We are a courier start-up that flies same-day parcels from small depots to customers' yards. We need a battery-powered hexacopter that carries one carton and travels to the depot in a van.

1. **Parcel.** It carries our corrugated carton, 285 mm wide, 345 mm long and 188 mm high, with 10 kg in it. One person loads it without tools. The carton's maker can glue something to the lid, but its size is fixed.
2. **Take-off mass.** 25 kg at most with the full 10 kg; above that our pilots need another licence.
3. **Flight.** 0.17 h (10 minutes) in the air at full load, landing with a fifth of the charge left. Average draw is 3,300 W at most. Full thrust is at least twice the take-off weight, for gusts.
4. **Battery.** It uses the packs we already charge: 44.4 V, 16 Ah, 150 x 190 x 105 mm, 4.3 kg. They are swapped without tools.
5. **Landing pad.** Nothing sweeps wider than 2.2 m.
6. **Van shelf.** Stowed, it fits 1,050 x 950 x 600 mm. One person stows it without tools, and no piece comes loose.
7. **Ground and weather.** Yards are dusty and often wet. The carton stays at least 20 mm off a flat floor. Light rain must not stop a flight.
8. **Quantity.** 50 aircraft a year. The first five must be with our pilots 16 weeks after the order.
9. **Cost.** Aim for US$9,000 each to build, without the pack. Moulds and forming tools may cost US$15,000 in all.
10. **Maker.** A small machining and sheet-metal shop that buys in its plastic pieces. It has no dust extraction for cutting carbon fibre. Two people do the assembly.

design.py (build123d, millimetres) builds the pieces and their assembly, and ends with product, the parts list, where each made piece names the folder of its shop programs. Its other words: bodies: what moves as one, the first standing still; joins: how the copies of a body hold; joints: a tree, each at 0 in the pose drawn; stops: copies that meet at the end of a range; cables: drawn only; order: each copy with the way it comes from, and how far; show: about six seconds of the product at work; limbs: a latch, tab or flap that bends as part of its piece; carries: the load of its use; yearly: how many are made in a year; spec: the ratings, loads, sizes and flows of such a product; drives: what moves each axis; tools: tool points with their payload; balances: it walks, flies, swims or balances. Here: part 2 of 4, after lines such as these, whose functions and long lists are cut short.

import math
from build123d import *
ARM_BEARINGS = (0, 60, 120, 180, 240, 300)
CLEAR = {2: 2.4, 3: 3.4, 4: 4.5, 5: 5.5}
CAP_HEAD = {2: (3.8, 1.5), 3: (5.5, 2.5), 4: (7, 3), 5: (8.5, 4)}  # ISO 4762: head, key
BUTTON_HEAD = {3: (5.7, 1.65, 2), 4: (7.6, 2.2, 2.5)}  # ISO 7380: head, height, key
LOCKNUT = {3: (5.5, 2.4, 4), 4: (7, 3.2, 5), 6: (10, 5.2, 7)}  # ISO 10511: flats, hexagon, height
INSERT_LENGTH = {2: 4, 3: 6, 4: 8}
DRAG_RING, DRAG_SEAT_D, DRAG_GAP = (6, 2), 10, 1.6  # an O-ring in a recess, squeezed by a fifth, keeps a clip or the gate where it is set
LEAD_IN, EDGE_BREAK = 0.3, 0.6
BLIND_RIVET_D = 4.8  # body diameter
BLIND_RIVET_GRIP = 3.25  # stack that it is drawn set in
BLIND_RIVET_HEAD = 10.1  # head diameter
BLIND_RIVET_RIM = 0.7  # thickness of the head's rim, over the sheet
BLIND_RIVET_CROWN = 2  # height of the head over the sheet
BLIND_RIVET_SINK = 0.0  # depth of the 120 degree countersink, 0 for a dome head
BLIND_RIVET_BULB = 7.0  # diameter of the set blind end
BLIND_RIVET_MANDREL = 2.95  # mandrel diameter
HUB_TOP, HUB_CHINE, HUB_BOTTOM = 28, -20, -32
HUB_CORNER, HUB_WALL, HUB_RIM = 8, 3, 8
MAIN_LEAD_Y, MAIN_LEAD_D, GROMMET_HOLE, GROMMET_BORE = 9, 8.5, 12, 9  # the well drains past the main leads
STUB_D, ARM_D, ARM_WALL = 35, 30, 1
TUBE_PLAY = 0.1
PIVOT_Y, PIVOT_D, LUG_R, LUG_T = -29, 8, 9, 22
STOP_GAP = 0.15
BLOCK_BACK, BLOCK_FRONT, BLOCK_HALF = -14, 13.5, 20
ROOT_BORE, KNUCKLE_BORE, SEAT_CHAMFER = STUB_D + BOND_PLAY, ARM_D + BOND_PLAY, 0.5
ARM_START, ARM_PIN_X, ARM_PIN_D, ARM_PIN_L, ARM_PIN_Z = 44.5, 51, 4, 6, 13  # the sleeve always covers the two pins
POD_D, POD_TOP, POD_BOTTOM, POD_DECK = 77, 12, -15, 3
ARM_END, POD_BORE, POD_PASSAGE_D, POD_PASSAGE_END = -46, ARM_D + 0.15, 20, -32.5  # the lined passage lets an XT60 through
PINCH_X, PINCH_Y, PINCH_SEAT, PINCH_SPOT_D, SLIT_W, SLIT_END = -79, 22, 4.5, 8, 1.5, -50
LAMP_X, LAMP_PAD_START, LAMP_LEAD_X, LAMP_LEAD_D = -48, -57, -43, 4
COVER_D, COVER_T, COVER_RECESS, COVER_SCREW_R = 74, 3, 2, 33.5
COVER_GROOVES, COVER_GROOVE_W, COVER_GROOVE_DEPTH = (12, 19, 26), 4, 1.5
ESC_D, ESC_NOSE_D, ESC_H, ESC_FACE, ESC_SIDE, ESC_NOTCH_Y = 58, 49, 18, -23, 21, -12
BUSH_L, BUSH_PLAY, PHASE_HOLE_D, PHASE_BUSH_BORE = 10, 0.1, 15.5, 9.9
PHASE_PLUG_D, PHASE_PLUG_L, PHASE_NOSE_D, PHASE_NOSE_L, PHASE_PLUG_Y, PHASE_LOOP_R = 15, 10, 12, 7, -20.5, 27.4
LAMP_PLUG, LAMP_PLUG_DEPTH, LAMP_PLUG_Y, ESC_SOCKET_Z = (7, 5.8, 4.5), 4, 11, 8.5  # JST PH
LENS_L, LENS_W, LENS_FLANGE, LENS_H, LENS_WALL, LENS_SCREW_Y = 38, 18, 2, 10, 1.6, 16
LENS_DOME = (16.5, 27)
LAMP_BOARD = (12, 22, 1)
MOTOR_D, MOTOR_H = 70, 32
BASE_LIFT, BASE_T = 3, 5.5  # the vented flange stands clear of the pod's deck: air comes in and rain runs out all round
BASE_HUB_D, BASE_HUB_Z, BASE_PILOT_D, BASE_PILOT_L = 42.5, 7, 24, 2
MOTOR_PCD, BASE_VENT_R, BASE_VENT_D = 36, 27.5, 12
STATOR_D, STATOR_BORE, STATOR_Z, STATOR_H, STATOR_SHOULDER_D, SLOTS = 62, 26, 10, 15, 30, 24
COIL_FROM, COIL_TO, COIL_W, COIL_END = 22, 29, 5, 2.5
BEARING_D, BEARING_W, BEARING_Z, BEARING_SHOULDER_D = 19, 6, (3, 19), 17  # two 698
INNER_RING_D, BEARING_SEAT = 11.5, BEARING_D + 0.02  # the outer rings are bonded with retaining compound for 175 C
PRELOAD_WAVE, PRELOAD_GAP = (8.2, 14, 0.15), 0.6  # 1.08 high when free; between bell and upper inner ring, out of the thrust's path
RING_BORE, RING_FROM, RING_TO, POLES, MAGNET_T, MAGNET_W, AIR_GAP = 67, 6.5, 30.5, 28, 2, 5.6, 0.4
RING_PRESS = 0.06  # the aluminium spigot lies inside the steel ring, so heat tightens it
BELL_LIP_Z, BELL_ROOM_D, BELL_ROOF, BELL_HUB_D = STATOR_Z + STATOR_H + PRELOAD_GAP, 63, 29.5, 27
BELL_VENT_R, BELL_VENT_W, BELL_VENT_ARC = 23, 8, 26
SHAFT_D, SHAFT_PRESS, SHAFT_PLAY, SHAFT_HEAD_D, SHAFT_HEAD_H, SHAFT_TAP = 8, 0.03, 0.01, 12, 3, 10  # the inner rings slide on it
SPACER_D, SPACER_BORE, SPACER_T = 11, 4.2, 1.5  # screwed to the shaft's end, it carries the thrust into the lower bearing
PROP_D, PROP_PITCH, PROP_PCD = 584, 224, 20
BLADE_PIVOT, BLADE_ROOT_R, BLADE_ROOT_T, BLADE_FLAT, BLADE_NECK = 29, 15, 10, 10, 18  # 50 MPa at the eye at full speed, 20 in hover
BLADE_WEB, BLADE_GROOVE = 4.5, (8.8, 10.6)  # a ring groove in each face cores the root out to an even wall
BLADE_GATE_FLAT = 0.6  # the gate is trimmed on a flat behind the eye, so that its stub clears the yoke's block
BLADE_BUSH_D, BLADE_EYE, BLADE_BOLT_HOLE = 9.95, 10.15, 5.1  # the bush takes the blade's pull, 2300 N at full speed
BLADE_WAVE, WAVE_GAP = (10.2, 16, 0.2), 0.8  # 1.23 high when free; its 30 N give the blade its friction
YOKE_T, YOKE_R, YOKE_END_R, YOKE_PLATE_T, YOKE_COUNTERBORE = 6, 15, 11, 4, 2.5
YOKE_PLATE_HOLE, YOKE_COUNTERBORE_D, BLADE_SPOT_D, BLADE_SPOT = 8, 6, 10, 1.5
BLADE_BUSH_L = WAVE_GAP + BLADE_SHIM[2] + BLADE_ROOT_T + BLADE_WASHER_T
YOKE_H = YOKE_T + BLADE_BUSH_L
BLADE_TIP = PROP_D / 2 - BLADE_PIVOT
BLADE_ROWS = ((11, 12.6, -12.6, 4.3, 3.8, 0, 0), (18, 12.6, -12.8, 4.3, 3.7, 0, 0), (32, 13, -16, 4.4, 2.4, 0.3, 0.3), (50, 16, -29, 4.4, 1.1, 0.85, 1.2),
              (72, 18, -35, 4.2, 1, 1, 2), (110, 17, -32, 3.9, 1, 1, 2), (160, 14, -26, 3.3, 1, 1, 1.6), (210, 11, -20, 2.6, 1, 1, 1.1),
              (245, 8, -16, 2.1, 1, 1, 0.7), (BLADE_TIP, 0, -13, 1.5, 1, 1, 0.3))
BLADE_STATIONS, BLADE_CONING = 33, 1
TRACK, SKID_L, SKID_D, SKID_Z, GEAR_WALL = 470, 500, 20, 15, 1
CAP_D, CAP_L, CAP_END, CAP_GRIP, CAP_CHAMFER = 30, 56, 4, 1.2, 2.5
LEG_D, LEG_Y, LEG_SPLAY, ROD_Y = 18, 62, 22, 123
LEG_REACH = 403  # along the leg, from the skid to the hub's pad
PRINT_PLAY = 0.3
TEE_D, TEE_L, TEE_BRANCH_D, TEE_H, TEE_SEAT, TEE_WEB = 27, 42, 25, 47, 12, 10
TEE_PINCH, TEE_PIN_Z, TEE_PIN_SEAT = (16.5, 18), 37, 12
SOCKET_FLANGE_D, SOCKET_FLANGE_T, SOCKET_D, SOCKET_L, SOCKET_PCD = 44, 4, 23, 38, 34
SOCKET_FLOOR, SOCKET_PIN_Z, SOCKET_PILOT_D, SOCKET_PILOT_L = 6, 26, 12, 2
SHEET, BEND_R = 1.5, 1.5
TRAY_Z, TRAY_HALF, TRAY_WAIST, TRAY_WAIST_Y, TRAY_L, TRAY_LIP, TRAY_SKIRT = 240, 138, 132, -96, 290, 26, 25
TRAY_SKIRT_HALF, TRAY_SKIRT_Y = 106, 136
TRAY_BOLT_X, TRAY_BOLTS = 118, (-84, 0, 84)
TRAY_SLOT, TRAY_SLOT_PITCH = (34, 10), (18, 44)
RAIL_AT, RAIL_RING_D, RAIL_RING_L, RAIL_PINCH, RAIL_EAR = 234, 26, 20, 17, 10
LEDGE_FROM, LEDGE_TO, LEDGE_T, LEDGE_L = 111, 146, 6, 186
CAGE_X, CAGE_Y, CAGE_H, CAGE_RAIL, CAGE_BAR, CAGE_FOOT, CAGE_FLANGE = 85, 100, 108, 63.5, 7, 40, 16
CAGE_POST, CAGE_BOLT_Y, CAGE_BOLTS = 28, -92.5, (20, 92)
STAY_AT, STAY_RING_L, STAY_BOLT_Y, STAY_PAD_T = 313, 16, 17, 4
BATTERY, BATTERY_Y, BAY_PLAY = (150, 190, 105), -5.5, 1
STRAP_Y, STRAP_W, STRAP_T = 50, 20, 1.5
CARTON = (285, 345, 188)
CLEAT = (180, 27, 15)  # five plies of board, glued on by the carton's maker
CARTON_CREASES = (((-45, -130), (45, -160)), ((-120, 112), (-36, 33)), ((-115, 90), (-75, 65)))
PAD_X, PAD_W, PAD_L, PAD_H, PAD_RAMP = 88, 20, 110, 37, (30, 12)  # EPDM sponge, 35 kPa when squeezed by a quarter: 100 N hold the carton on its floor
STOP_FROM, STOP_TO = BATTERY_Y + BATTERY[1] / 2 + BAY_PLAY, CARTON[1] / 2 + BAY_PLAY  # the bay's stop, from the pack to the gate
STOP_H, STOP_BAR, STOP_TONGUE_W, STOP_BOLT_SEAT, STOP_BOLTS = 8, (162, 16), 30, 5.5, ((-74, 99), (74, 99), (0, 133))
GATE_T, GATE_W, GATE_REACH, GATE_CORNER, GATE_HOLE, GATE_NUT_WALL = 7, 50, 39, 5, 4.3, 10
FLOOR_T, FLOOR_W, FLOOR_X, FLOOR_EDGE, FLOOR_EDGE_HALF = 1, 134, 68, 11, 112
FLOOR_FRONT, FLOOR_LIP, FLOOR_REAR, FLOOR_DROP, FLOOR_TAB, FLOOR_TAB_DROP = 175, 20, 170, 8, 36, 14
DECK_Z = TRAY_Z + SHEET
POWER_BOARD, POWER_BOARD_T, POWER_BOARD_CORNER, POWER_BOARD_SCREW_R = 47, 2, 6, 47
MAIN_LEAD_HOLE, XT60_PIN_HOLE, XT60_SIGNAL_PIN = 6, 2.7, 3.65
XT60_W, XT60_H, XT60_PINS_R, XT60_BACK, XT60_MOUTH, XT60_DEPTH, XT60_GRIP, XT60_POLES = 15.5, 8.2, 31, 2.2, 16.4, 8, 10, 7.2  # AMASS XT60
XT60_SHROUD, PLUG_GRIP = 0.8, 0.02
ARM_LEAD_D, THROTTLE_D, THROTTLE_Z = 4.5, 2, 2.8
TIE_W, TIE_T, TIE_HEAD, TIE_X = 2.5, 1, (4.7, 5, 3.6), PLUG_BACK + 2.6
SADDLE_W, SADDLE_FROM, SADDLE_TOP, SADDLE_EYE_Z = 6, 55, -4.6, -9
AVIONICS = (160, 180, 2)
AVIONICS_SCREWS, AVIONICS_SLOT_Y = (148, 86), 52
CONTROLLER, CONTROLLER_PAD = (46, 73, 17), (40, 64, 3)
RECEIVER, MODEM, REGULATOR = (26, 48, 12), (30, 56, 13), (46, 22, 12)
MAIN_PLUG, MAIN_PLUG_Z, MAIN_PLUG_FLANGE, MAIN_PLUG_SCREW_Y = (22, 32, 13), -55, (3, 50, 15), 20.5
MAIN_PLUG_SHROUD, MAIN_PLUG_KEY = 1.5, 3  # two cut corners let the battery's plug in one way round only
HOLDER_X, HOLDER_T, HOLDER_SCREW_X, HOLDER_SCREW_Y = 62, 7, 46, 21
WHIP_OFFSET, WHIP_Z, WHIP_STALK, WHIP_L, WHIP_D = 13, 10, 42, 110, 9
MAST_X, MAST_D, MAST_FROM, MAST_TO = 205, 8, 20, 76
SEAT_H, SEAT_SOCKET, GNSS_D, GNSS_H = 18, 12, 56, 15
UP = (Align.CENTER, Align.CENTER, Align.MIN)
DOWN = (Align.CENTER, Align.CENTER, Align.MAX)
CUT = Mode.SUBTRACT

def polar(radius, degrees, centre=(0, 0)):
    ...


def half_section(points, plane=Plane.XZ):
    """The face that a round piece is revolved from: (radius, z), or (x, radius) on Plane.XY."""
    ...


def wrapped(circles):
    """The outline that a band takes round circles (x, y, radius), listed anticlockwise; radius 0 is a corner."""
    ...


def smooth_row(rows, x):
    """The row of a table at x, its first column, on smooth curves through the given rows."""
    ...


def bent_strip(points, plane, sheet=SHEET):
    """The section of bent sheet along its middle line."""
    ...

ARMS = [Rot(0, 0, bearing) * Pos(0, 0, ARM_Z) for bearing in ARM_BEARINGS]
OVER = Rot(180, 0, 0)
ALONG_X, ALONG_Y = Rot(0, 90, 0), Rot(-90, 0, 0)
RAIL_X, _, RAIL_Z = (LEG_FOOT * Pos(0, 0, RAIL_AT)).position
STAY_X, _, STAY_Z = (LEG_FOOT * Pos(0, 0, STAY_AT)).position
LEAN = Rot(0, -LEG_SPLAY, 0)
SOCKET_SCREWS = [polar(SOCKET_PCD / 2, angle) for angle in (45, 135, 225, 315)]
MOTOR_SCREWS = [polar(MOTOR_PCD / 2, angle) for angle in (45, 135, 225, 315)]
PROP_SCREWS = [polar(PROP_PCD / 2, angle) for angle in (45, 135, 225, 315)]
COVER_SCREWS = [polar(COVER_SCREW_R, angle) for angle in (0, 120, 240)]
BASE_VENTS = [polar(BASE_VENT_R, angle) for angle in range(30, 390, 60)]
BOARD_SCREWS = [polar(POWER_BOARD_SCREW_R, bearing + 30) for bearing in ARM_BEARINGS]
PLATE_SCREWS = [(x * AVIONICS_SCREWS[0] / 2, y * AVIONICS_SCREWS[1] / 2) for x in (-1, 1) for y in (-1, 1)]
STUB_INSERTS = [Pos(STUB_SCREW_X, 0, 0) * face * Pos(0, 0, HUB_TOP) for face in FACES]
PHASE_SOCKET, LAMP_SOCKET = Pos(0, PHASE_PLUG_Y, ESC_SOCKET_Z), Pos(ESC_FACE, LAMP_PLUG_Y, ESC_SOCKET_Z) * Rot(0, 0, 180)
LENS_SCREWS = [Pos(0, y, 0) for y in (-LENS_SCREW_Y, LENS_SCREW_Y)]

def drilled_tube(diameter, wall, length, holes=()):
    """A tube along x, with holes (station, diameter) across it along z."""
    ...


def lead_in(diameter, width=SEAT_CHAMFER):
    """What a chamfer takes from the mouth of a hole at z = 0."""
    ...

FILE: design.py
def make_pod_cover():
    """The speed controller's heat sink; its grooved face is the pod's underside."""
    with BuildPart() as cover:
        Cylinder(COVER_D / 2, COVER_T, align=UP)
        chamfer(cover.edges().group_by(Axis.Z)[-1], EDGE_BREAK)
        for radius in COVER_GROOVES:
            with BuildSketch(Plane.XY.offset(COVER_T)):
                Circle(radius + COVER_GROOVE_W / 2)
                Circle(radius - COVER_GROOVE_W / 2, mode=CUT)
            extrude(amount=-COVER_GROOVE_DEPTH, mode=CUT)
        with Locations(*COVER_SCREWS):
            Cylinder(CLEAR[3] / 2, COVER_T, align=UP, mode=CUT)
    return cover.part


def lens_dome(wall=0.0):
    with BuildPart() as dome:
        with BuildSketch():
            RectangleRounded(LENS_DOME[0] - 2 * wall, LENS_DOME[1] - 2 * wall, 4 - wall)
        extrude(amount=LENS_H - wall, taper=5)
        fillet(dome.edges().group_by(Axis.Z)[-1], 2.6 - wall)
    return dome.part


def make_lamp_lens():
    with BuildPart() as lens:
        with BuildSketch():
            RectangleRounded(LENS_W, LENS_L, 3)
        extrude(amount=LENS_FLANGE, taper=2)
        add(lens_dome())
        fillet(lens.faces().filter_by(Plane.XY).sort_by(Axis.Z)[1].inner_wires()[0].edges(), 0.5)
        add(lens_dome(LENS_WALL), mode=CUT)
        with Locations(*LENS_SCREWS):
            Cylinder(CLEAR[2] / 2, LENS_FLANGE, align=UP, mode=CUT)
    return lens.part


def make_lamp_board():
    with BuildPart() as board:
        with BuildSketch() as outline:
            Rectangle(*LAMP_BOARD[:2])
            with Locations((LAMP_BOARD[0] / 2, 0)):
                Rectangle(2 * (LAMP_BOARD[0] / 2 - LAMP_LEAD_X + LAMP_X) + LAMP_LEAD_D, LAMP_LEAD_D + 1, mode=CUT)
            fillet(outline.vertices(), 1)
        extrude(amount=LAMP_BOARD[2])
    return board.part


def phase_nose(grip=0.0):
    """The nose of the motor's plug, along -x; a flat keys it."""
    with BuildPart() as nose:
        with BuildSketch(Plane.YZ):
            Circle(PHASE_NOSE_D / 2 + grip)
            with Locations((0, -PHASE_NOSE_D / 2 - grip)):
                Rectangle(PHASE_NOSE_D, 2, mode=CUT)
        extrude(amount=-PHASE_NOSE_L)
    return nose.part


def make_phase_plug():
    with BuildPart() as plug:
        with BuildSketch(Plane.YZ):
            Circle(PHASE_PLUG_D / 2)
        extrude(amount=PHASE_PLUG_L)
        add(phase_nose(PLUG_GRIP))
    return plug.part


def lamp_key(grip=0.0):
    """The lamp's plug, along x, with the rib that keys it."""
    length, width, height = LAMP_PLUG
    with BuildPart() as key:
        with BuildSketch(Plane.YZ.offset(-LAMP_PLUG_DEPTH)):
            Rectangle(width + 2 * grip, height + 2 * grip)
            with Locations((0, height / 2)):
                Rectangle(2, 1)
        extrude(amount=length)
    return key.part


def make_lamp_plug():
    return lamp_key(PLUG_GRIP)


def make_speed_controller():
    """The motor's leads lie in a loop round its nose, long enough to be plugged in with the cover 50 mm below the pod."""
    with BuildPart() as controller:
        with BuildSketch() as plan:
            Circle(ESC_D / 2)
            Rectangle(-ESC_FACE, ESC_D, align=(Align.MAX, Align.CENTER), mode=Mode.INTERSECT)
            Circle(ESC_NOSE_D / 2)
            with Locations((ESC_FACE, ESC_SIDE)):
                Rectangle(ESC_D, ESC_D, align=(Align.MIN, Align.MAX), mode=Mode.INTERSECT)
            with Locations((0, ESC_NOTCH_Y)):
                Rectangle(ESC_D, ESC_D, align=(Align.MIN, Align.MAX), mode=CUT)
            fillet(plan.vertices().filter_by_position(Axis.Y, ESC_NOTCH_Y - 0.1, ESC_NOTCH_Y + 0.1).sort_by(Axis.X)[-1], 6)
        extrude(amount=ESC_H)
        add([PHASE_SOCKET * phase_nose(), LAMP_SOCKET * lamp_key()], mode=CUT)
    return controller.part


def make_phase_bush():
    """Slipped over the motor's leads by its split, it fills the hole in the pod's deck, under z = 0, and lines the vent above it."""
    bore, body, neck = PHASE_BUSH_BORE / 2, (PHASE_HOLE_D - PRINT_PLAY) / 2, (BASE_VENT_D - PRINT_PLAY) / 2
    with BuildPart() as bush:
        revolve(half_section([(bore + 1, -POD_DECK), (body, -POD_DECK), (body, -LEAD_IN), (body - LEAD_IN, 0), (neck, 0), (neck, BASE_T), (bore, BASE_T), (bore, 1 - POD_DECK)]), Axis.Z)
        Box(ARM_LEAD_D, PHASE_HOLE_D, 3 * BASE_T, align=(Align.CENTER, Align.MAX, Align.CENTER), mode=CUT)
    return bush.part


def make_harness_bush():
    """Lines the neck's passage, along x; the lamp's leads come in by its split."""
    bore, outside = POD_PASSAGE_D / 2 - 1, (POD_PASSAGE_D - BUSH_PLAY) / 2
    with BuildPart() as bush:
        revolve(half_section([(-1, bore), (-1, outside + 2), (0, outside + 2), (0, outside), (BUSH_L - 1, outside), (BUSH_L, outside - 0.4), (BUSH_L, bore)], Plane.XY), Axis.X)
        Box(3 * BUSH_L, LAMP_LEAD_D, POD_PASSAGE_D, align=DOWN, mode=CUT)
    return bush.part


# ---------------------------------------------------------------- motor
CARRIER_TOP = STATOR_Z + STATOR_H
BASE_TOP_SIDE = [(STATOR_BORE / 2 - 0.52, CARRIER_TOP), (STATOR_BORE / 2 - 0.02, CARRIER_TOP - 0.5), (STATOR_BORE / 2 - 0.02, STATOR_Z), (STATOR_SHOULDER_D / 2, STATOR_Z),
                 (STATOR_SHOULDER_D / 2, BASE_HUB_Z), (BASE_HUB_D / 2, BASE_HUB_Z), (BASE_HUB_D / 2, BASE_T), (MOTOR_D / 2, BASE_T)]
BASE_UNDERSIDE = [(BASE_PILOT_D / 2 - 0.5, -BASE_PILOT_L), (BASE_PILOT_D / 2, 0.5 - BASE_PILOT_L), (BASE_PILOT_D / 2, 0), (BASE_HUB_D / 2, 0),
                  (BASE_HUB_D / 2, BASE_LIFT), (MOTOR_D / 2, BASE_LIFT)]
BASE_TOP_SEAT = [(BEARING_SEAT / 2 + LEAD_IN, CARRIER_TOP), (BEARING_SEAT / 2, CARRIER_TOP - LEAD_IN), (BEARING_SEAT / 2, BEARING_Z[1]), (BEARING_SHOULDER_D / 2, BEARING_Z[1])]
BASE_LOW_SEAT = [(BEARING_SEAT / 2 + LEAD_IN, -BASE_PILOT_L), (BEARING_SEAT / 2, LEAD_IN - BASE_PILOT_L), (BEARING_SEAT / 2, BEARING_Z[0] + BEARING_W),
                 (BEARING_SHOULDER_D / 2, BEARING_Z[0] + BEARING_W)]


def make_motor_base():
    with BuildPart() as base:
        revolve(half_section([*BASE_UNDERSIDE, *reversed(BASE_TOP_SIDE), *BASE_TOP_SEAT, *reversed(BASE_LOW_SEAT)]), Axis.Z)
        with Locations(*BASE_VENTS):
            Cylinder(BASE_VENT_D / 2, BASE_T, align=UP, mode=CUT)
        with Locations(*MOTOR_SCREWS):
            Cylinder(2, BASE_HUB_Z, align=UP, mode=CUT)
    return base.part


BELL_SPIGOT_R = (RING_BORE + RING_PRESS) / 2
BELL_OUTSIDE = [(BELL_SPIGOT_R - LEAD_IN, BELL_LIP_Z), (BELL_SPIGOT_R, BELL_LIP_Z + 0.5), (BELL_SPIGOT_R, RING_TO), (MOTOR_D / 2, RING_TO),
                (MOTOR_D / 2, MOTOR_H - 0.8), (MOTOR_D / 2 - 1.5, MOTOR_H)]
BELL_BORE = SHAFT_D


def bell_vents():
    with BuildSketch() as vents:
        for bearing in ARM_BEARINGS:
            SlotArc(Edge.make_circle(BELL_VENT_R, start_angle=bearing + 30 - BELL_VENT_ARC / 2, end_angle=bearing + 30 + BELL_VENT_ARC / 2), BELL_VENT_W)
    return vents.sketch


def make_motor_bell():
    with BuildPart() as bell:
        revolve(half_section([(BELL_BORE / 2, BELL_LIP_Z), (BELL_HUB_D / 2, BELL_LIP_Z), (BELL_HUB_D / 2, BELL_ROOF),
                              (BELL_ROOM_D / 2, BELL_ROOF), (BELL_ROOM_D / 2, BELL_LIP_Z), *BELL_OUTSIDE, (BELL_BORE / 2 + LEAD_IN, MOTOR_H), (BELL_BORE / 2, MOTOR_H - LEAD_IN)]), Axis.Z)
        extrude(bell_vents(), MOTOR_H, dir=(0, 0, 1), mode=CUT)
        with Locations(*PROP_SCREWS):
            Cylinder(1.5, MOTOR_H, align=UP, mode=CUT)
    return bell.part


SHAFT_END, SHAFT_TOP, SHAFT_HEAD_R = BEARING_Z[0], MOTOR_H + SHAFT_HEAD_H, SHAFT_HEAD_D / 2 - 0.02
JOURNAL_R, SHAFT_SEAT_R = (SHAFT_D - SHAFT_PLAY) / 2, (SHAFT_D + SHAFT_PRESS) / 2
SHAFT_SHANK = [(JOURNAL_R - LEAD_IN, SHAFT_END), (JOURNAL_R, SHAFT_END + LEAD_IN), (JOURNAL_R, BELL_LIP_Z - LEAD_IN), (SHAFT_SEAT_R, BELL_LIP_Z), (SHAFT_SEAT_R, MOTOR_H), (SHAFT_HEAD_R, MOTOR_H)]
SHAFT_CROWN = [(SHAFT_HEAD_R - 0.5, SHAFT_TOP), (SHAFT_HEAD_R, SHAFT_TOP - 0.5)]


def make_motor_shaft():
    with BuildPart() as shaft:
        revolve(half_section([(0, SHAFT_END), *SHAFT_SHANK, *reversed(SHAFT_CROWN), (0, SHAFT_TOP)]), Axis.Z)
        with Locations((0, 0, SHAFT_END)):
            Cylinder(2, SHAFT_TAP, align=UP, mode=CUT)
    return shaft.part


def washer(bore, outside, thickness):
    with BuildPart() as ring:
        with BuildSketch():
            Circle(outside / 2)
            Circle(bore / 2, mode=CUT)
        extrude(amount=thickness)
    return ring.part


def make_shaft_spacer():
    return washer(SPACER_BORE, SPACER_D, SPACER_T)


def make_stator():
    with BuildPart() as stator:
        with BuildSketch(Plane.XY.offset(STATOR_Z)):
            Circle(STATOR_D / 2)
            Circle(COIL_TO + 0.5, mode=CUT)
            with PolarLocations(STATOR_D / 2, SLOTS, 180 / SLOTS):
                Rectangle(5, 1.6, mode=CUT)
            with PolarLocations((COIL_FROM + COIL_TO) / 2, SLOTS):
                Rectangle(COIL_TO - COIL_FROM + 2, 2.4)
            Circle(COIL_FROM - 0.5)
            Circle(STATOR_BORE / 2, mode=CUT)
        extrude(amount=STATOR_H)
        chamfer(stator.edges().filter_by(GeomType.CIRCLE).filter_by(lambda edge: edge.radius < STATOR_BORE / 2 + 1), LEAD_IN)
        with PolarLocations((COIL_FROM + COIL_TO) / 2, SLOTS):
            with Locations((0, 0, STATOR_Z - COIL_END)):
                Box(COIL_TO - COIL_FROM, COIL_W, STATOR_H + 2 * COIL_END, align=UP)
    return stator.part


def make_magnet_ring():
    with BuildPart() as ring:
        with Locations((0, 0, RING_FROM)):
            add(washer(RING_BORE, MOTOR_D, RING_TO - RING_FROM))
        chamfer(ring.edges().filter_by(GeomType.CIRCLE).sort_by(SortBy.RADIUS)[:2], LEAD_IN)
        with PolarLocations(STATOR_D / 2 + AIR_GAP + (MAGNET_T + 0.4) / 2, POLES):
            with Locations((0, 0, STATOR_Z)):
                Box(MAGNET_T + 0.4, MAGNET_W, STATOR_H, align=UP)
    return ring.part


def make_bearing_inner():
    with BuildPart() as ring:
        add(washer(SHAFT_D, INNER_RING_D, BEARING_W))
        chamfer(ring.edges().filter_by(GeomType.CIRCLE).sort_by(SortBy.RADIUS)[:2], 0.2)
    return ring.part


def make_bearing_outer():
    with BuildPart() as ring:
        add(washer(INNER_RING_D + 0.2, BEARING_D, BEARING_W))
        chamfer(ring.edges().filter_by(GeomType.CIRCLE).sort_by(SortBy.RADIUS)[-2:], 0.2)
        with Locations((0, 0, 0), (0, 0, BEARING_W)):
            Cylinder(BEARING_SHOULDER_D / 2 - 0.1, 0.6, mode=CUT)
    return ring.part


# ---------------------------------------------------------------- propeller
YOKE_BLOCK = BLADE_PIVOT - BLADE_ROOT_R - STOP_GAP


def yoke_plan():
    return wrapped([(BLADE_PIVOT, 0, YOKE_END_R), (0, 0, YOKE_R), (-BLADE_PIVOT, 0, YOKE_END_R), (0, 0, YOKE_R)])


def make_propeller_yoke():
    with BuildPart() as yoke:
        extrude(yoke_plan(), YOKE_H, dir=(0, 0, 1))
        with Locations((YOKE_BLOCK + 20, 0, YOKE_T), (-YOKE_BLOCK - 20, 0, YOKE_T)):
            Box(40, 40, YOKE_H, align=UP, mode=CUT)
        Cylinder(SHAFT_HEAD_D / 2, YOKE_H, align=UP, mode=CUT)
        with Locations(OVER):
            add(lead_in(SHAFT_HEAD_D), mode=CUT)
        with Locations(*PROP_SCREWS):
            Cylinder(CLEAR[3] / 2, YOKE_H, align=UP, mode=CUT)
        with Locations((BLADE_PIVOT, 0), (-BLADE_PIVOT, 0)):
            Cylinder(2.5, YOKE_T, align=UP, mode=CUT)
    return yoke.part


def make_propeller_plate():
    with BuildPart() as plate:
        extrude(yoke_plan(), YOKE_PLATE_T, dir=(0, 0, 1))
        chamfer(plate.edges().group_by(Axis.Z)[-1], EDGE_BREAK)
        Cylinder(YOKE_PLATE_HOLE / 2, YOKE_PLATE_T, align=UP, mode=CUT)
        with Locations(*[(x, y, YOKE_PLATE_T) for x, y in PROP_SCREWS]):
            CounterBoreHole(CLEAR[3] / 2, YOKE_COUNTERBORE_D / 2, YOKE_COUNTERBORE)
        with Locations((BLADE_PIVOT, 0, YOKE_PLATE_T), (-BLADE_PIVOT, 0, YOKE_PLATE_T)):
            CounterBoreHole(BLADE_BOLT_HOLE / 2, BLADE_SPOT_D / 2, BLADE_SPOT)
    return plate.part


def make_blade_bush():
    """Clamped between yoke and plate by the blade's bolt; the blade turns on it."""
    return washer(BLADE_BOLT_HOLE, BLADE_BUSH_D, BLADE_BUSH_L)


def blade_line(x, side, sense):
    """Points from the leading to the trailing edge: on the back (side 1), the face (-1) or the middle line (0)."""
    _, lead, trail, thickness, edge, share, camber = smooth_row(BLADE_ROWS, x)
    slope = share * PROP_PITCH / (2 * math.pi * (x + BLADE_PIVOT))
    rise = max(x - BLADE_NECK, 0) * math.tan(math.radians(BLADE_CONING))
    points = []
    for t, fullness in ((0, 0), (0.05, 0.48), (0.15, 0.85), (0.32, 1), (0.55, 0.85), (0.8, 0.45), (1, 0)):
        y = lead + (trail - lead) * t
        points.append((x, sense * y, rise + slope * y + 4 * camber * t * (1 - t) + side * (edge + (thickness - edge) * fullness) / 2))
    return points


BLADE_X = [BLADE_ROWS[0][0] + (BLADE_TIP - BLADE_ROWS[0][0]) * k / (BLADE_STATIONS - 1) for k in range(BLADE_STATIONS)]


def blade(sense):
    sections = []
    for x in BLADE_X:
        back, face = blade_line(x, 1, sense), blade_line(x, -1, sense)
        sections.append(Face(Wire([Edge.make_spline([Vector(p) for p in back]), Edge.make_line(back[-1], face[-1]),
                                   Edge.make_spline([Vector(p) for p in reversed(face)]), Edge.make_line(face[0], back[0])])))
    with BuildPart() as part:
        with BuildSketch():
            Circle(BLADE_ROOT_R)
            flank = [(0, BLADE_ROOT_R), (BLADE_FLAT, BLADE_ROOT_R), (BLADE_NECK, BLADE_ROOT_R - 1.5)]  # the flat stops the folded blade at the yoke
            Polygon(*[(x, -y) for x, y in flank], *reversed(flank), align=None)
        extrude(amount=BLADE_WEB / 2, both=True, taper=1.5)
        with BuildSketch(Plane.XY.offset(BLADE_WEB / 2), Plane.YX.offset(BLADE_WEB / 2)):
            Circle(BLADE_ROOT_R - 1)
            Circle(BLADE_GROOVE[1], mode=CUT)
            Circle(BLADE_GROOVE[0])
        extrude(amount=(BLADE_ROOT_T - BLADE_WEB) / 2, taper=2)
        fillet([edge for edge in part.edges().filter_by(GeomType.CIRCLE) if edge.is_closed and abs(edge.center().Z) < BLADE_WEB], 0.7)
        with BuildSketch(), Locations((BLADE_GATE_FLAT - BLADE_ROOT_R, 0)):
            Rectangle(BLADE_ROOT_R, BLADE_ROOT_R, align=(Align.MAX, Align.CENTER))
        extrude(amount=BLADE_ROOT_T / 2, both=True, taper=-1.5, mode=CUT)
        loft(sections)
        Cylinder(BLADE_EYE / 2, BLADE_ROOT_T, mode=CUT)
    return part.part


def make_blade_ccw():
    return blade(1)


def make_blade_cw():
    return blade(-1)


# ---------------------------------------------------------------- landing gear
LEG_L = LEG_REACH - SOCKET_FLOOR - TEE_SEAT
LEG_HOLES = [(TEE_PIN_Z - TEE_SEAT, CLEAR[3]), (LEG_REACH - SOCKET_PIN_Z - TEE_SEAT, CLEAR[3])]
ROD_L = TRACK - 2 * TEE_SEAT
ROD_HOLES = [(TEE_PIN_Z - TEE_SEAT, CLEAR[3]), (ROD_L - TEE_PIN_Z + TEE_SEAT, CLEAR[3])]
SKID_TUBE_L = SKID_L - 2 * CAP_END
SOCKET_OUTSIDE = [(SOCKET_D / 2 - 0.8, SOCKET_L), (SOCKET_D / 2, SOCKET_L - 0.8), (SOCKET_D / 2, SOCKET_FLANGE_T), (SOCKET_FLANGE_D / 2, SOCKET_FLANGE_T)]
SOCKET_BACK = [(SOCKET_PILOT_D / 2 - 0.5, -SOCKET_PILOT_L), (SOCKET_PILOT_D / 2, 0.5 - SOCKET_PILOT_L), (SOCKET_PILOT_D / 2, 0), (SOCKET_FLANGE_D / 2, 0)]
SOCKET_INSIDE = [((LEG_D + TUBE_PLAY) / 2 + 0.5, SOCKET_L), ((LEG_D + TUBE_PLAY) / 2, SOCKET_L - 0.5), ((LEG_D + TUBE_PLAY) / 2, SOCKET_FLOOR), (0, SOCKET_FLOOR)]


def make_leg():
    return drilled_tube(LEG_D, GEAR_WALL, LEG_L, LEG_HOLES)


def make_parcel_rod():
    with BuildPart() as rod:
        add(drilled_tube(LEG_D, GEAR_WALL, ROD_L, ROD_HOLES))
        with Locations((ROD_L / 2 - FLOOR_X, 0, 0), (ROD_L / 2 + FLOOR_X, 0, 0)):  # the floor's bolts cross at mid-height, where the rod's bending is least felt
            Cylinder(CLEAR[3] / 2, 2 * LEG_D, rotation=(90, 0, 0), mode=CUT)
    return rod.part


def make_parcel_floor():
    """One of two panels side by side; z = 0 lies on the rods. Its front edge, folded up, stops a carton that has lost its cleat."""
    mid = FLOOR_T / 2
    front, rear, side, tab = FLOOR_FRONT + mid, FLOOR_REAR - mid, FLOOR_W / 2 - mid, ROD_Y + LEG_D / 2 + mid
    with BuildPart() as floor:
        extrude(bent_strip([(-front, FLOOR_LIP), (-front, mid), (rear, mid), (rear, -FLOOR_DROP)], Plane.YZ, FLOOR_T), FLOOR_W / 2 - 2 * BEND_R, both=True)
        with Locations((0, ROD_Y + 50, 0), (0, -ROD_Y - 50, 0)):  # room for the tabs and for a key to their bolts
            Box(FLOOR_TAB + 4, 90, 3 * FLOOR_LIP, mode=CUT)
        extrude(bent_strip([(-tab, -FLOOR_TAB_DROP), (-tab, mid), (tab, mid), (tab, -FLOOR_TAB_DROP)], Plane.YZ, FLOOR_T), FLOOR_TAB / 2, both=True)
        extrude(bent_strip([(-side, -FLOOR_EDGE), (-side, mid), (side, mid), (side, -FLOOR_EDGE)], Plane.XZ, FLOOR_T), FLOOR_EDGE_HALF, both=True)
        with Locations((0, 0, -LEG_D / 2)):
            Cylinder(CLEAR[3] / 2, 3 * ROD_Y, rotation=(90, 0, 0), mode=CUT)
    return floor.part


def make_skid():
    return drilled_tube(SKID_D, GEAR_WALL, SKID_TUBE_L)


def make_leg_socket():
    with BuildPart() as socket:
        revolve(half_section([(0, -SOCKET_PILOT_L), *SOCKET_BACK, *reversed(SOCKET_OUTSIDE), *SOCKET_INSIDE]), Axis.Z)
        with Locations(*SOCKET_SCREWS):
            Cylinder(CLEAR[4] / 2, SOCKET_FLANGE_T, align=UP, mode=CUT)
        with Locations((0, 0, SOCKET_PIN_Z)):
            Cylinder(CLEAR[3] / 2, 2 * SOCKET_D, rotation=(0, 90, 0), mode=CUT)
    return socket.part


def clamp_bore(tube, length):
    """The bore of a slit nylon clamp, along z. It has the tube's own size, and its lead-ins spring it open as the tube goes in."""
    mouth = tube / 2 + SEAT_CHAMFER
    end = [(tube / 2, length / 2 - SEAT_CHAMFER), (mouth, length / 2), (mouth, length), (0, length)]
    with BuildPart() as bore:
        revolve(half_section([*[(r, -z) for r, z in reversed(end)], *end]), Axis.Z)
    return bore.part


def make_tee():
    """Slit along its branch: two bolts draw it onto the skid (along y) and onto the leg or rod (along z)."""
    seat = (LEG_D + PRINT_PLAY) / 2
    with BuildPart() as tee:
        Cylinder(TEE_D / 2, TEE_L, rotation=(90, 0, 0))
        Cylinder(TEE_BRANCH_D / 2, TEE_H, align=UP)
        chamfer(tee.edges().group_by(Axis.Z)[-1], 1)
        y, z = TEE_PINCH
        extrude(Plane.YZ * wrapped([(y, z, 4.4), (0, TEE_H - 22, 10), (-y, z, 4.4), (-y, 5, 4.4), (y, 5, 4.4)]), TEE_WEB / 2, both=True)
        add(ALONG_Y * clamp_bore(SKID_D, TEE_L), mode=CUT)
        revolve(half_section([(0, TEE_SEAT), (seat, TEE_SEAT), (seat, TEE_H - 0.6), (seat + 0.6, TEE_H), (0, TEE_H)]), Axis.Z, mode=CUT)
        Box(SLIT_W, TEE_L, TEE_H, align=UP, mode=CUT)
        with Locations((0, y, z), (0, -y, z), (0, 0, TEE_PIN_Z)):
            Cylinder(CLEAR[3] / 2, TEE_D, rotation=(0, 90, 0), mode=CUT)
        with Locations((TEE_PIN_SEAT + 1, 0, TEE_PIN_Z), (-TEE_PIN_SEAT - 1, 0, TEE_PIN_Z)):
            Cylinder(4, 2, rotation=(0, 90, 0), mode=CUT)
    return tee.part


CAP_BORE = SKID_D - CAP_GRIP


def make_skid_sleeve():
    with BuildPart() as sleeve:
        Cylinder(CAP_D / 2, CAP_L, align=UP)
        fillet(sleeve.edges().group_by(Axis.Z)[-1], 6)
        chamfer(sleeve.edges().group_by(Axis.Z)[0], CAP_CHAMFER)
        Cylinder(CAP_BORE / 2, CAP_L - CAP_END, align=UP, mode=CUT)
    return sleeve.part

# ---------------------------------------------------------------- battery bay
def make_tray_rail():
    """Clamps both legs of one side and carries the tray."""
    rings = [Pos(0, y, 0) * LEAN for y in (-LEG_Y, LEG_Y)]
    top, back, front = TRAY_Z - RAIL_Z, LEDGE_FROM - RAIL_X, LEDGE_TO - RAIL_X
    with BuildPart() as rail:
        with BuildSketch(Plane.XZ):
            Polygon((back, top), (back, top - LEDGE_T), (front - 14, top - LEDGE_T), (front - 3, -7), (front + 4, -7), (front, top), align=None)
        extrude(amount=LEDGE_L / 2, both=True)
        with Locations(*rings):
            Cylinder(RAIL_RING_D / 2, RAIL_RING_L)
            Box(RAIL_PINCH + 5, RAIL_EAR, RAIL_RING_L / 2, align=(Align.MIN, Align.CENTER, Align.CENTER))
            add(clamp_bore(LEG_D, RAIL_RING_L), mode=CUT)
            Box(RAIL_RING_D, SLIT_W, 3 * RAIL_RING_L, align=(Align.MIN, Align.CENTER, Align.CENTER), mode=CUT)
        with Locations(*[ring * Pos(RAIL_PINCH, 0, 0) for ring in rings]):
            Cylinder(CLEAR[3] / 2, RAIL_EAR, rotation=(90, 0, 0), mode=CUT)
        with Locations(*[(TRAY_BOLT_X - RAIL_X, y, top) for y in TRAY_BOLTS]):
            Cylinder(CLEAR[4] / 2, LEDGE_T, align=DOWN, mode=CUT)
    return rail.part


def make_bay_stay():
    wall = CAGE_X - STAY_X
    with BuildPart() as stay:
        with BuildSketch(Plane.YZ.offset(wall)):
            SlotCenterToCenter(2 * STAY_BOLT_Y, 11)
        extrude(amount=STAY_PAD_T)
        Box(-wall, 14, 10, align=(Align.MAX, Align.CENTER, Align.CENTER))
        with Locations(LEAN):
            Cylinder(RAIL_RING_D / 2, STAY_RING_L)
            Cylinder((LEG_D + PRINT_PLAY) / 2, 3 * STAY_RING_L, mode=CUT)
        with Locations((wall, STAY_BOLT_Y, 0), (wall, -STAY_BOLT_Y, 0)):
            Cylinder(CLEAR[3] / 2, 2 * STAY_PAD_T, rotation=(0, 90, 0), mode=CUT)
    return stay.part


def tray_openings():
    with BuildSketch() as openings:
        with GridLocations(*TRAY_SLOT_PITCH, 8, 6):
            SlotOverall(*TRAY_SLOT, rotation=90)
        with Locations(*[(side * x, y * 2.5 * TRAY_SLOT_PITCH[1] + y * 6) for side in (-1, 1) for x in (5 * TRAY_SLOT_PITCH[0], 6 * TRAY_SLOT_PITCH[0]) for y in (-1, 1)]):
            SlotOverall(TRAY_SLOT[0] - 12, TRAY_SLOT[1], rotation=90)
        with GridLocations(BATTERY[0] + 3, 2 * STRAP_Y, 2, 2):
            RectangleRounded(3, STRAP_W + 2, 1)
        with Locations(*[(x, y) for x in (-TRAY_BOLT_X, TRAY_BOLT_X) for y in TRAY_BOLTS], *STOP_BOLTS):
            Circle(CLEAR[4] / 2)
    return openings.sketch


def make_battery_tray():
    end = TRAY_L / 2 - SHEET / 2
    with BuildPart() as tray:
        extrude(bent_strip([(-end, TRAY_LIP), (-end, SHEET / 2), (end, SHEET / 2), (end, SHEET - TRAY_SKIRT)], Plane.YZ), TRAY_HALF, both=True)
        with Locations((TRAY_WAIST + 10, TRAY_WAIST_Y, 0), (-TRAY_WAIST - 10, TRAY_WAIST_Y, 0)):
            Box(20, TRAY_L, 4 * TRAY_SKIRT, align=(Align.CENTER, Align.MIN, Align.CENTER), mode=CUT)
        with Locations((TRAY_SKIRT_HALF + 20, TRAY_SKIRT_Y, 0), (-TRAY_SKIRT_HALF - 20, TRAY_SKIRT_Y, 0)):
            Box(40, 20, 4 * TRAY_SKIRT, align=(Align.CENTER, Align.MIN, Align.CENTER), mode=CUT)
        extrude(tray_openings(), SHEET, dir=(0, 0, 1), mode=CUT)
    return tray.part


def truss_windows(bays):
    """A window in each bay (from, to, low, high, rising), parted into two triangles by a diagonal bar unless rising is 0."""
    with BuildSketch() as windows:
        for x0, x1, z0, z1, rising in bays:
            with Locations(((x0 + x1) / 2, (z0 + z1) / 2)):
                Rectangle(x1 - x0, z1 - z0)
                if rising:
                    Rectangle(math.hypot(x1 - x0, z1 - z0), CAGE_BAR - 2, rotation=rising * math.degrees(math.atan2(z1 - z0, x1 - x0)), mode=CUT)
        fillet(windows.vertices(), 2)
    return windows.sketch


def side_openings():
    """Windows and holes of the bay's side, as (y, z)."""
    end, low, high = CAGE_Y - CAGE_FLANGE, (CAGE_BAR + 3, CAGE_RAIL - CAGE_BAR + 1), (CAGE_RAIL + CAGE_BAR - 1, CAGE_H - CAGE_BAR)
    post = CAGE_POST + CAGE_BAR
    with BuildSketch() as openings:
        add(truss_windows([(-end, -post, *low, 1), (post, end, *low, -1), (-CAGE_POST, CAGE_POST, *low, 0),
                           (-end, -post, *high, -1), (post, end, *high, 1), (-CAGE_POST, CAGE_POST, *high, 0)]))
        with Locations(*[(side * y, z) for side in (-1, 1) for y, z in [*[(CAGE_BOLT_Y, z) for z in CAGE_BOLTS], *[(LEG_Y + dy, STAY_Z - DECK_Z) for dy in (-STAY_BOLT_Y, STAY_BOLT_Y)]]]):
            Circle(CLEAR[3] / 2)
    return openings.sketch


def make_bay_side():
    with BuildPart() as side:
        extrude(bent_strip([(-SHEET / 2, CAGE_H), (-SHEET / 2, SHEET / 2), (CAGE_FOOT, SHEET / 2)], Plane.XZ), CAGE_Y, both=True)
        extrude(Plane.YZ * side_openings(), SHEET, dir=(-1, 0, 0), mode=CUT)
        with Locations(*[(TRAY_BOLT_X - CAGE_X, y, 0) for y in TRAY_BOLTS]):
            Cylinder(CLEAR[4] / 2, SHEET, align=UP, mode=CUT)
    return side.part


FRONT_HALF = CAGE_X - SHEET
FRONT_LIFT = BEND_R + SHEET


def front_openings():
    """Windows of the bay's front, as (x, z)."""
    end, post, middle = FRONT_HALF - CAGE_BAR - 2, CAGE_BAR / 2, CAGE_H / 2
    return truss_windows([(-end, -post, CAGE_BAR + 3, middle - post, -1), (post, end, CAGE_BAR + 3, middle - post, 1),
                          (-end, -post, middle + post, CAGE_H - CAGE_BAR, -1), (post, end, middle + post, CAGE_H - CAGE_BAR, 1)])


def make_bay_front():
    x = FRONT_HALF - SHEET / 2
    with BuildPart() as front:
        extrude(bent_strip([(-x, CAGE_FLANGE), (-x, SHEET / 2), (x, SHEET / 2), (x, CAGE_FLANGE)], Plane.XY.offset(FRONT_LIFT)), CAGE_H - FRONT_LIFT, dir=(0, 0, 1))
        extrude(Plane.XZ * front_openings(), SHEET, dir=(0, 1, 0), mode=CUT)
        with Locations(*[(0, CAGE_BOLT_Y - FRONT_Y, z) for z in CAGE_BOLTS]):
            Cylinder(CLEAR[3] / 2, 2 * CAGE_X, rotation=(0, 90, 0), mode=CUT)
    return front.part


FRONT_Y = -CAGE_Y - BEND_R - SHEET


def block(size, corner=0.0, edge=0.0):
    with BuildPart() as part:
        with BuildSketch():
            RectangleRounded(*size[:2], corner) if corner else Rectangle(*size[:2])
        extrude(amount=size[2])
        if edge:
            chamfer(part.edges().group_by(Axis.Z)[-1], edge)
    return part.part


def make_parcel_pad():
    """Lies flat as it is cut; a ramp at each end leads the carton in."""
    run, rise = PAD_RAMP
    end = [(PAD_L / 2, 0), (PAD_L / 2, rise - PAD_H), (PAD_L / 2 - run, -PAD_H)]
    with BuildPart() as pad:
        with BuildSketch():
            Polygon(*[(-x, y) for x, y in end], *reversed(end), align=None)
        extrude(amount=PAD_W)
    return pad.part


def make_bay_stop():
    """Bolted on the tray. The pack slides over its bar and drops in front of it; its tongue carries the parcel's gate."""
    flats, _, height = LOCKNUT[4]
    with BuildPart() as stop:
        with BuildSketch() as plan:
            with Locations((0, STOP_FROM)):
                Rectangle(*STOP_BAR, align=(Align.CENTER, Align.MIN))
                Rectangle(STOP_TONGUE_W, STOP_TO - STOP_FROM, align=(Align.CENTER, Align.MIN))
            fillet(plan.vertices().group_by(Axis.Y)[1], 5)
        extrude(amount=STOP_H)
        with Locations((0, STOP_TO, 0)):
            Box(STOP_TONGUE_W, STOP_TO - TRAY_L / 2 - BAY_PLAY, STOP_H, align=(Align.CENTER, Align.MAX, Align.MAX))
            Cylinder(GATE_HOLE / 2, 4 * GATE_NUT_WALL, rotation=(90, 0, 0), mode=CUT)
        with Locations((0, STOP_TO - GATE_NUT_WALL, 0)):  # window for the gate's locknut
            Box(flats + PRINT_PLAY, height + 2 * PRINT_PLAY, 2 * STOP_H, align=(Align.CENTER, Align.MAX, Align.CENTER), mode=CUT)
        with Locations(*[(x, y, STOP_H) for x, y in STOP_BOLTS]):
            CounterBoreHole(CLEAR[4] / 2, BUTTON_HEAD[4][0] / 2 + PRINT_PLAY, STOP_H - STOP_BOLT_SEAT)
    return stop.part


def make_parcel_gate():
    """Hangs shut by its weight, behind the carton and its cleat; turned upright, its O-ring holds it open."""
    top, low = (STOP_TONGUE_W / 2 - GATE_CORNER, STOP_H - GATE_CORNER), (GATE_W / 2 - GATE_CORNER, GATE_CORNER - GATE_REACH)
    with BuildPart() as gate:
        extrude(wrapped([(side * x, y, GATE_CORNER) for side, (x, y) in ((1, low), (1, top), (-1, top), (-1, low))]), GATE_T, dir=(0, 0, 1))
        chamfer(gate.edges().group_by(Axis.Z)[-1], 1)
        Cylinder(GATE_HOLE / 2, GATE_T, align=UP, mode=CUT)
        Cylinder(DRAG_SEAT_D / 2, DRAG_GAP, align=UP, mode=CUT)
    return gate.part


def make_battery():
    with BuildPart() as battery:
        Box(*BATTERY, align=UP)
        fillet(battery.edges(), 6)
    return battery.part


def make_battery_strap():
    with BuildPart() as strap:
        with BuildSketch(Plane.XZ) as loop:
            with Locations((0, -SHEET - STRAP_T)):
                Rectangle(BATTERY[0] + 2 * STRAP_T, BATTERY[2] + SHEET + 2 * STRAP_T, align=(Align.CENTER, Align.MIN))
            with Locations((0, -SHEET)):
                Rectangle(BATTERY[0], BATTERY[2] + SHEET, align=(Align.CENTER, Align.MIN), mode=CUT)
            fillet(loop.vertices().group_by(Axis.Y)[-2], 6)
            fillet(loop.vertices().group_by(Axis.Y)[-1], 6 + STRAP_T)
        extrude(amount=STRAP_W / 2, both=True)
    return strap.part


def make_carton():
    width, length, height = CARTON
    with BuildPart() as carton:
        Box(*CARTON, align=UP)
        fillet(carton.edges(), 2)
        with Locations((0, 0, 3)):
            Box(width - 6, length - 6, height - 6, align=UP, mode=CUT)
        with BuildSketch():  # creases of the folded bottom
            for start, end in CARTON_CREASES:
                SlotArc(Edge.make_line(start, end), 2)
        extrude(amount=1, mode=CUT)
        with Locations((0, 5 - length / 2, height)):  # seam where the lid tucks in
            Box(width - 8, 2, 2, mode=CUT)
        with Locations((0, length / 2, height - 2)):
            Box(*CLEAT[:2], CLEAT[2] + 2, align=(Align.CENTER, Align.MAX, Align.MIN))
    return carton.part


# ---------------------------------------------------------------- electrics
def make_power_board():
    with BuildPart() as board:
        with BuildSketch() as outline:
            RegularPolygon(POWER_BOARD, 6, major_radius=False, rotation=30)
            fillet(outline.vertices(), POWER_BOARD_CORNER)
            with Locations(*BOARD_SCREWS):
                Circle(1.6, mode=CUT)
            with Locations((0, MAIN_LEAD_Y), (0, -MAIN_LEAD_Y)):
                Circle(MAIN_LEAD_HOLE / 2, mode=CUT)
            with PolarLocations(XT60_PINS_R, 6):
                with Locations((0, XT60_POLES / 2), (0, -XT60_POLES / 2)):
                    Circle(XT60_PIN_HOLE / 2, mode=CUT)
                with Locations((XT60_SIGNAL_PIN, 0)):
                    SlotOverall(2, 1, rotation=90, mode=CUT)
        extrude(amount=POWER_BOARD_T)
    return board.part


def xt60_key(inset):
    """The keyed outline of an XT60, as (y, z); minus lies on the chamfered side, toward +y."""
    w, h = XT60_W / 2 - inset, XT60_H / 2 - inset
    with BuildSketch(Plane.YZ) as key:
        Polygon((-w, -h), (w - 2, -h), (w, 2 - h), (w, h - 2), (w - 2, h), (-w, h), align=None)
    return key.sketch


def make_arm_socket():
    with BuildPart() as socket:
        with Locations((XT60_BACK, 0, 0)):
            Box(XT60_MOUTH - XT60_BACK, XT60_W, XT60_H, align=(Align.MIN, Align.CENTER, Align.CENTER))
        extrude(Pos(XT60_MOUTH, 0, 0) * xt60_key(XT60_SHROUD), XT60_DEPTH, dir=(-1, 0, 0), mode=CUT)
    return socket.part


def make_arm_plug():
    with BuildPart() as plug:
        extrude(xt60_key(0), XT60_GRIP, dir=(1, 0, 0))
        extrude(xt60_key(XT60_SHROUD - PLUG_GRIP), XT60_DEPTH, dir=(-1, 0, 0))
    return plug.part


def main_key(grip=0.0):
    """The keyed outline of the main plug's nose, as (y, z); minus lies on the chamfered side, toward -y."""
    with BuildSketch(Plane.YZ) as key:
        Rectangle(*[size - 2 * (MAIN_PLUG_SHROUD - grip) for size in MAIN_PLUG[1:]])
        chamfer(key.vertices().group_by(Axis.X)[0], MAIN_PLUG_KEY)
        fillet(key.vertices().group_by(Axis.X)[-1], 1.5)
    return key.sketch


def make_main_socket():
    """Its flange lies on x = 0 and its mouth looks along +x."""
    with BuildPart() as socket:
        Box(*MAIN_PLUG_FLANGE, align=(Align.MIN, Align.CENTER, Align.CENTER))
        with BuildSketch(Plane.YZ):
            RectangleRounded(*MAIN_PLUG[1:], 3)
        extrude(amount=MAIN_PLUG[0] / 2, both=True)
        extrude(main_key(), MAIN_PLUG[0] / 2, dir=(1, 0, 0), mode=CUT)
        with Locations((0, MAIN_PLUG_SCREW_Y, 0), (0, -MAIN_PLUG_SCREW_Y, 0)):
            Cylinder(CLEAR[3] / 2, 10, rotation=(0, 90, 0), mode=CUT)
    return socket.part


def make_battery_plug():
    with BuildPart() as plug:
        with BuildSketch(Plane.YZ):
            RectangleRounded(*MAIN_PLUG[1:], 3)
        extrude(amount=MAIN_PLUG[0])
        extrude(main_key(PLUG_GRIP), MAIN_PLUG[0] / 2, dir=(-1, 0, 0))
    return plug.part


def make_plug_holder():
    """Hangs under the hub; x = 0 is the face that the main socket is screwed to."""
    drop, width = MAIN_PLUG_Z - HUB_BOTTOM, MAIN_PLUG_FLANGE[1] + 2
    with BuildPart() as holder:
        with BuildSketch(Plane.XZ):
            back = HOLDER_SCREW_X - HOLDER_X - 5
            Polygon((0, 0), (back, 0), (back, -4), (-HOLDER_T - 3, -4), (-HOLDER_T, -7), (-HOLDER_T, drop - 10), (0, drop - 10), align=None)
        extrude(amount=width / 2, both=True)
        with BuildSketch(Plane.YZ):
            with Locations((0, drop)):
                RectangleRounded(MAIN_PLUG[1] + 2 * PRINT_PLAY, MAIN_PLUG[2] + 2 * PRINT_PLAY, 3)
            with GridLocations(2 * MAIN_PLUG_SCREW_Y, 0, 2, 1):
                with Locations((0, drop)):
                    Circle(2)
        extrude(amount=-HOLDER_T, mode=CUT)
        with Locations(*[(HOLDER_SCREW_X - HOLDER_X, y, 0) for y in (-HOLDER_SCREW_Y, HOLDER_SCREW_Y)]):
            Cylinder(CLEAR[3] / 2, 4, align=DOWN, mode=CUT)
    return holder.part


def make_avionics_plate():
    with BuildPart() as plate:
        with BuildSketch() as outline:
            Rectangle(*AVIONICS[:2])
            chamfer(outline.vertices(), 40)
            fillet(outline.vertices(), 6)
            with Locations((0, AVIONICS_SLOT_Y), (0, -AVIONICS_SLOT_Y)):
                SlotOverall(40, 14, mode=CUT)
            with Locations(*PLATE_SCREWS):
                Circle(CLEAR[3] / 2, mode=CUT)
        extrude(amount=AVIONICS[2])
    return plate.part


def make_controller_pad():
    return block(CONTROLLER_PAD, 4)


def make_flight_controller():
    """Its keyed sockets lie in a recess at each end."""
    with BuildPart() as controller:
        add(block(CONTROLLER, 4, 1.5))
        with Locations((0, CONTROLLER[1] / 2, 7), (0, -CONTROLLER[1] / 2, 7)):
            Box(CONTROLLER[0] - 10, 4, 8, mode=CUT)
    return controller.part


def make_receiver():
    return block(RECEIVER, 2, 1)


def make_modem():
    return block(MODEM, 2, 1)


def make_regulator():
    with BuildPart() as regulator:
        add(block(REGULATOR, 2))
        with Locations((0, 0, REGULATOR[2])):
            with GridLocations(5, 0, 8, 1):
                Box(2.5, REGULATOR[1], 6, mode=CUT)
    return regulator.part


def make_whip_antenna():
    """An SMA bulkhead along x, a stalk, and the whip hanging from its elbow."""
    with BuildPart() as whip:
        revolve(half_section([(-9, 0), (WHIP_STALK, 0), (WHIP_STALK, 3.5), (9, 3.5), (8, 5), (0, 5), (0, 3), (-9, 3)], Plane.XY), Axis.X)
        with Locations((WHIP_STALK, 0, 7)):
            Cylinder(WHIP_D / 2 + 0.5, 24, align=DOWN)
        with Locations((WHIP_STALK, 0, -17)):
            Cone(WHIP_D / 2 - 1, WHIP_D / 2, WHIP_L - 17, align=DOWN)
        fillet(whip.edges().group_by(Axis.Z)[0], 2.5)
    return whip.part


MAST_PINCH_Z = -STUB_D / 2 - 7


def make_mast_foot():
    with BuildPart() as foot:
        Cylinder(STUB_D / 2 + 3, 16, rotation=(0, 90, 0))
        Cylinder(7, MAST_FROM + 16, align=UP)
        Box(12, RAIL_EAR, 5 - MAST_PINCH_Z, align=DOWN)
        add(ALONG_X * clamp_bore(STUB_D, 16), mode=CUT)
        Box(16, SLIT_W, STUB_D, align=DOWN, mode=CUT)
        with Locations((0, 0, MAST_FROM)):
            Cylinder((MAST_D + PRINT_PLAY) / 2, 16, align=UP, mode=CUT)
        with Locations((0, 0, MAST_PINCH_Z)):
            Cylinder(CLEAR[3] / 2, RAIL_EAR, rotation=(90, 0, 0), mode=CUT)
    return foot.part


def make_mast():
    return drilled_tube(MAST_D, GEAR_WALL, MAST_TO - MAST_FROM)


def make_antenna_seat():
    bore = (MAST_D + PRINT_PLAY) / 2
    with BuildPart() as seat:
        revolve(half_section([(bore, 0), (6.5, 0), (7, 8), (GNSS_D / 2 - 6, SEAT_H - 2), (GNSS_D / 2 - 6, SEAT_H), (0, SEAT_H), (0, SEAT_SOCKET), (bore, SEAT_SOCKET)]), Axis.Z)
    return seat.part


def make_gnss_antenna():
    with BuildPart() as antenna:
        Cylinder(GNSS_D / 2, GNSS_H, align=UP)
        fillet(antenna.edges().group_by(Axis.Z)[-1], 8)
        fillet(antenna.edges().group_by(Axis.Z)[0], 2)
    return antenna.part


# ---------------------------------------------------------------- standard parts
def screw(d, length, button=False):
    head, height, key = BUTTON_HEAD[d] if button else (CAP_HEAD[d][0], d, CAP_HEAD[d][1])
    crown = [(head / 2, 0.15 * height), (0.45 * head, 0.4 * height), (0.28 * head, height)] if button else [(head / 2, 0.9 * height), (0.45 * head, height)]
    with BuildPart() as part:
        revolve(half_section([(0, -length), (0.38 * d, -length), (d / 2, 0.12 * d - length), (d / 2, 0), (head / 2, 0), *crown, (0, height)]), Axis.Z)
        with BuildSketch(Plane.XY.offset(height)):
            RegularPolygon(key / 2, 6, major_radius=False)
        extrude(amount=-0.55 * height, mode=CUT)
    return part.part


def nut(d, flats, hexagon, height):
    with BuildPart() as part:
        with BuildSketch():
            RegularPolygon(flats / 2, 6, major_radius=False)
        extrude(amount=hexagon)
        if height > hexagon:
            with Locations((0, 0, hexagon)):
                Cone(0.47 * flats, 0.4 * flats, height - hexagon, align=UP)
        Cylinder(d / 2, height, align=UP, mode=CUT)
    return part.part


def insert(d):
    with BuildPart() as part:
        Cylinder((d + 1) / 2, INSERT_LENGTH[d], align=DOWN)
        Cylinder(d / 2, INSERT_LENGTH[d], align=DOWN, mode=CUT)
    return part.part


def make_fold_pivot():
    """ISO 7379 shoulder screw 8 x 40; z = 0 is the shoulder's end."""
    length = 2 * BLOCK_HALF
    with BuildPart() as pivot:
        revolve(half_section([(0, -11), (2.4, -11), (3, -10.4), (3, 0), (PIVOT_D / 2 - 0.24, 0), (PIVOT_D / 2, 0.24), (PIVOT_D / 2, length),
                              (6.5, length), (6.5, length + 5), (6, length + 5.5), (0, length + 5.5)]), Axis.Z)
        with BuildSketch(Plane.XY.offset(length + 5.5)):
            RegularPolygon(2, 6, major_radius=False)
        extrude(amount=-3.3, mode=CUT)
    return pivot.part


def make_tube_pin():
    with BuildPart() as pin:
        Cylinder(ARM_PIN_D / 2, ARM_PIN_L, align=UP)
        chamfer(pin.edges().filter_by(GeomType.CIRCLE), 0.4)
    return pin.part


def wave_spring(bore, outside, thickness, gap):
    swell = (gap - thickness) / 2
    rims = [Edge.make_spline([(*polar(d / 2, angle), swell + polar(swell, 3 * angle)[0]) for angle in range(0, 360, 10)], periodic=True) for d in (bore, outside)]
    with BuildPart() as spring:
        extrude(Face.make_surface_from_curves(*rims), thickness, dir=(0, 0, 1))
    return spring.part


def make_wave_washer():
    return wave_spring(*BLADE_WAVE, WAVE_GAP)


def make_preload_washer():
    return wave_spring(*PRELOAD_WAVE, PRELOAD_GAP)


def make_blind_rivet_body():
    bore, back = BLIND_RIVET_MANDREL / 2, -BLIND_RIVET_GRIP
    with BuildPart() as body:
        with BuildSketch(Plane.XZ):
            with BuildLine():
                Polyline((BLIND_RIVET_HEAD / 2, BLIND_RIVET_RIM), (BLIND_RIVET_HEAD / 2, 0), (BLIND_RIVET_D / 2, -BLIND_RIVET_SINK), (BLIND_RIVET_D / 2, back))
                Spline((BLIND_RIVET_D / 2, back), (BLIND_RIVET_BULB / 2, back - 0.4 * BLIND_RIVET_D), (0.54 * BLIND_RIVET_D, back - BLIND_RIVET_D), tangents=((1, 0), (-0.2, -1)))  # swollen by the mandrel
                Polyline((0.54 * BLIND_RIVET_D, back - BLIND_RIVET_D), (bore, back - BLIND_RIVET_D), (bore, BLIND_RIVET_CROWN))
                ThreePointArc((bore, BLIND_RIVET_CROWN), (0.32 * BLIND_RIVET_HEAD, BLIND_RIVET_RIM + 0.72 * (BLIND_RIVET_CROWN - BLIND_RIVET_RIM)), (BLIND_RIVET_HEAD / 2, BLIND_RIVET_RIM))
            make_face()
        revolve(axis=Axis.Z)
    return body.part


def make_blind_rivet_mandrel():
    top, tail = 0.3 * BLIND_RIVET_CROWN, -BLIND_RIVET_GRIP - BLIND_RIVET_D
    with BuildPart() as mandrel:
        with Locations((0, 0, (top + tail) / 2)):
            Cylinder(BLIND_RIVET_MANDREL / 2, top - tail)  # broken off inside the head
        with Locations((0, 0, tail - 0.2 * BLIND_RIVET_D)):
            Cylinder(0.46 * BLIND_RIVET_D, 0.4 * BLIND_RIVET_D)
        fillet(mandrel.edges().group_by(Axis.Z)[0], 0.25 * BLIND_RIVET_D)
    return mandrel.part


def o_ring(bore, cord):
    with BuildPart() as ring:
        Torus((bore + cord) / 2, cord / 2)
    return ring.part


def make_cable_tie():
    """Closed round an arm's three leads and through its saddle, so that folding the arm doesn't pull on the plug."""
    lead, core = ARM_LEAD_D / 2 + 0.15, THROTTLE_D / 2 + 0.2
    bundle = [(XT60_POLES / 2, 0, lead), (0, THROTTLE_Z, core), (-XT60_POLES / 2, 0, lead), (-SADDLE_W / 2, SADDLE_EYE_Z, 0), (SADDLE_W / 2, SADDLE_EYE_Z, 0)]
    with BuildPart() as tie:
        extrude(Plane.YZ * wrapped([(y, z, r + TIE_T) for y, z, r in bundle]), TIE_W / 2, both=True)
        with Locations((0, 0, THROTTLE_Z + core + TIE_T / 4)):
            Box(*TIE_HEAD, align=UP)
        extrude(Plane.YZ * wrapped(bundle), TIE_W, both=True, mode=CUT)
    return tie.part


def make_grommet():
    with BuildPart() as grommet:
        bore, hole, flange = GROMMET_BORE / 2, GROMMET_HOLE / 2, GROMMET_HOLE / 2 + 2
        revolve(half_section([(bore, 2), (bore, -HUB_WALL - 2), (flange, -HUB_WALL - 2), (flange, -HUB_WALL), (hole, -HUB_WALL), (hole, 0), (hole + 0.8, 0), (hole - 0.5, 2)]), Axis.Z)
    return grommet.part


# ---------------------------------------------------------------- bolted joints: each place is on the bolt's axis, with the head toward +z
STUB_JOINTS = [arm * place for place in STUB_INSERTS for arm in ARMS]
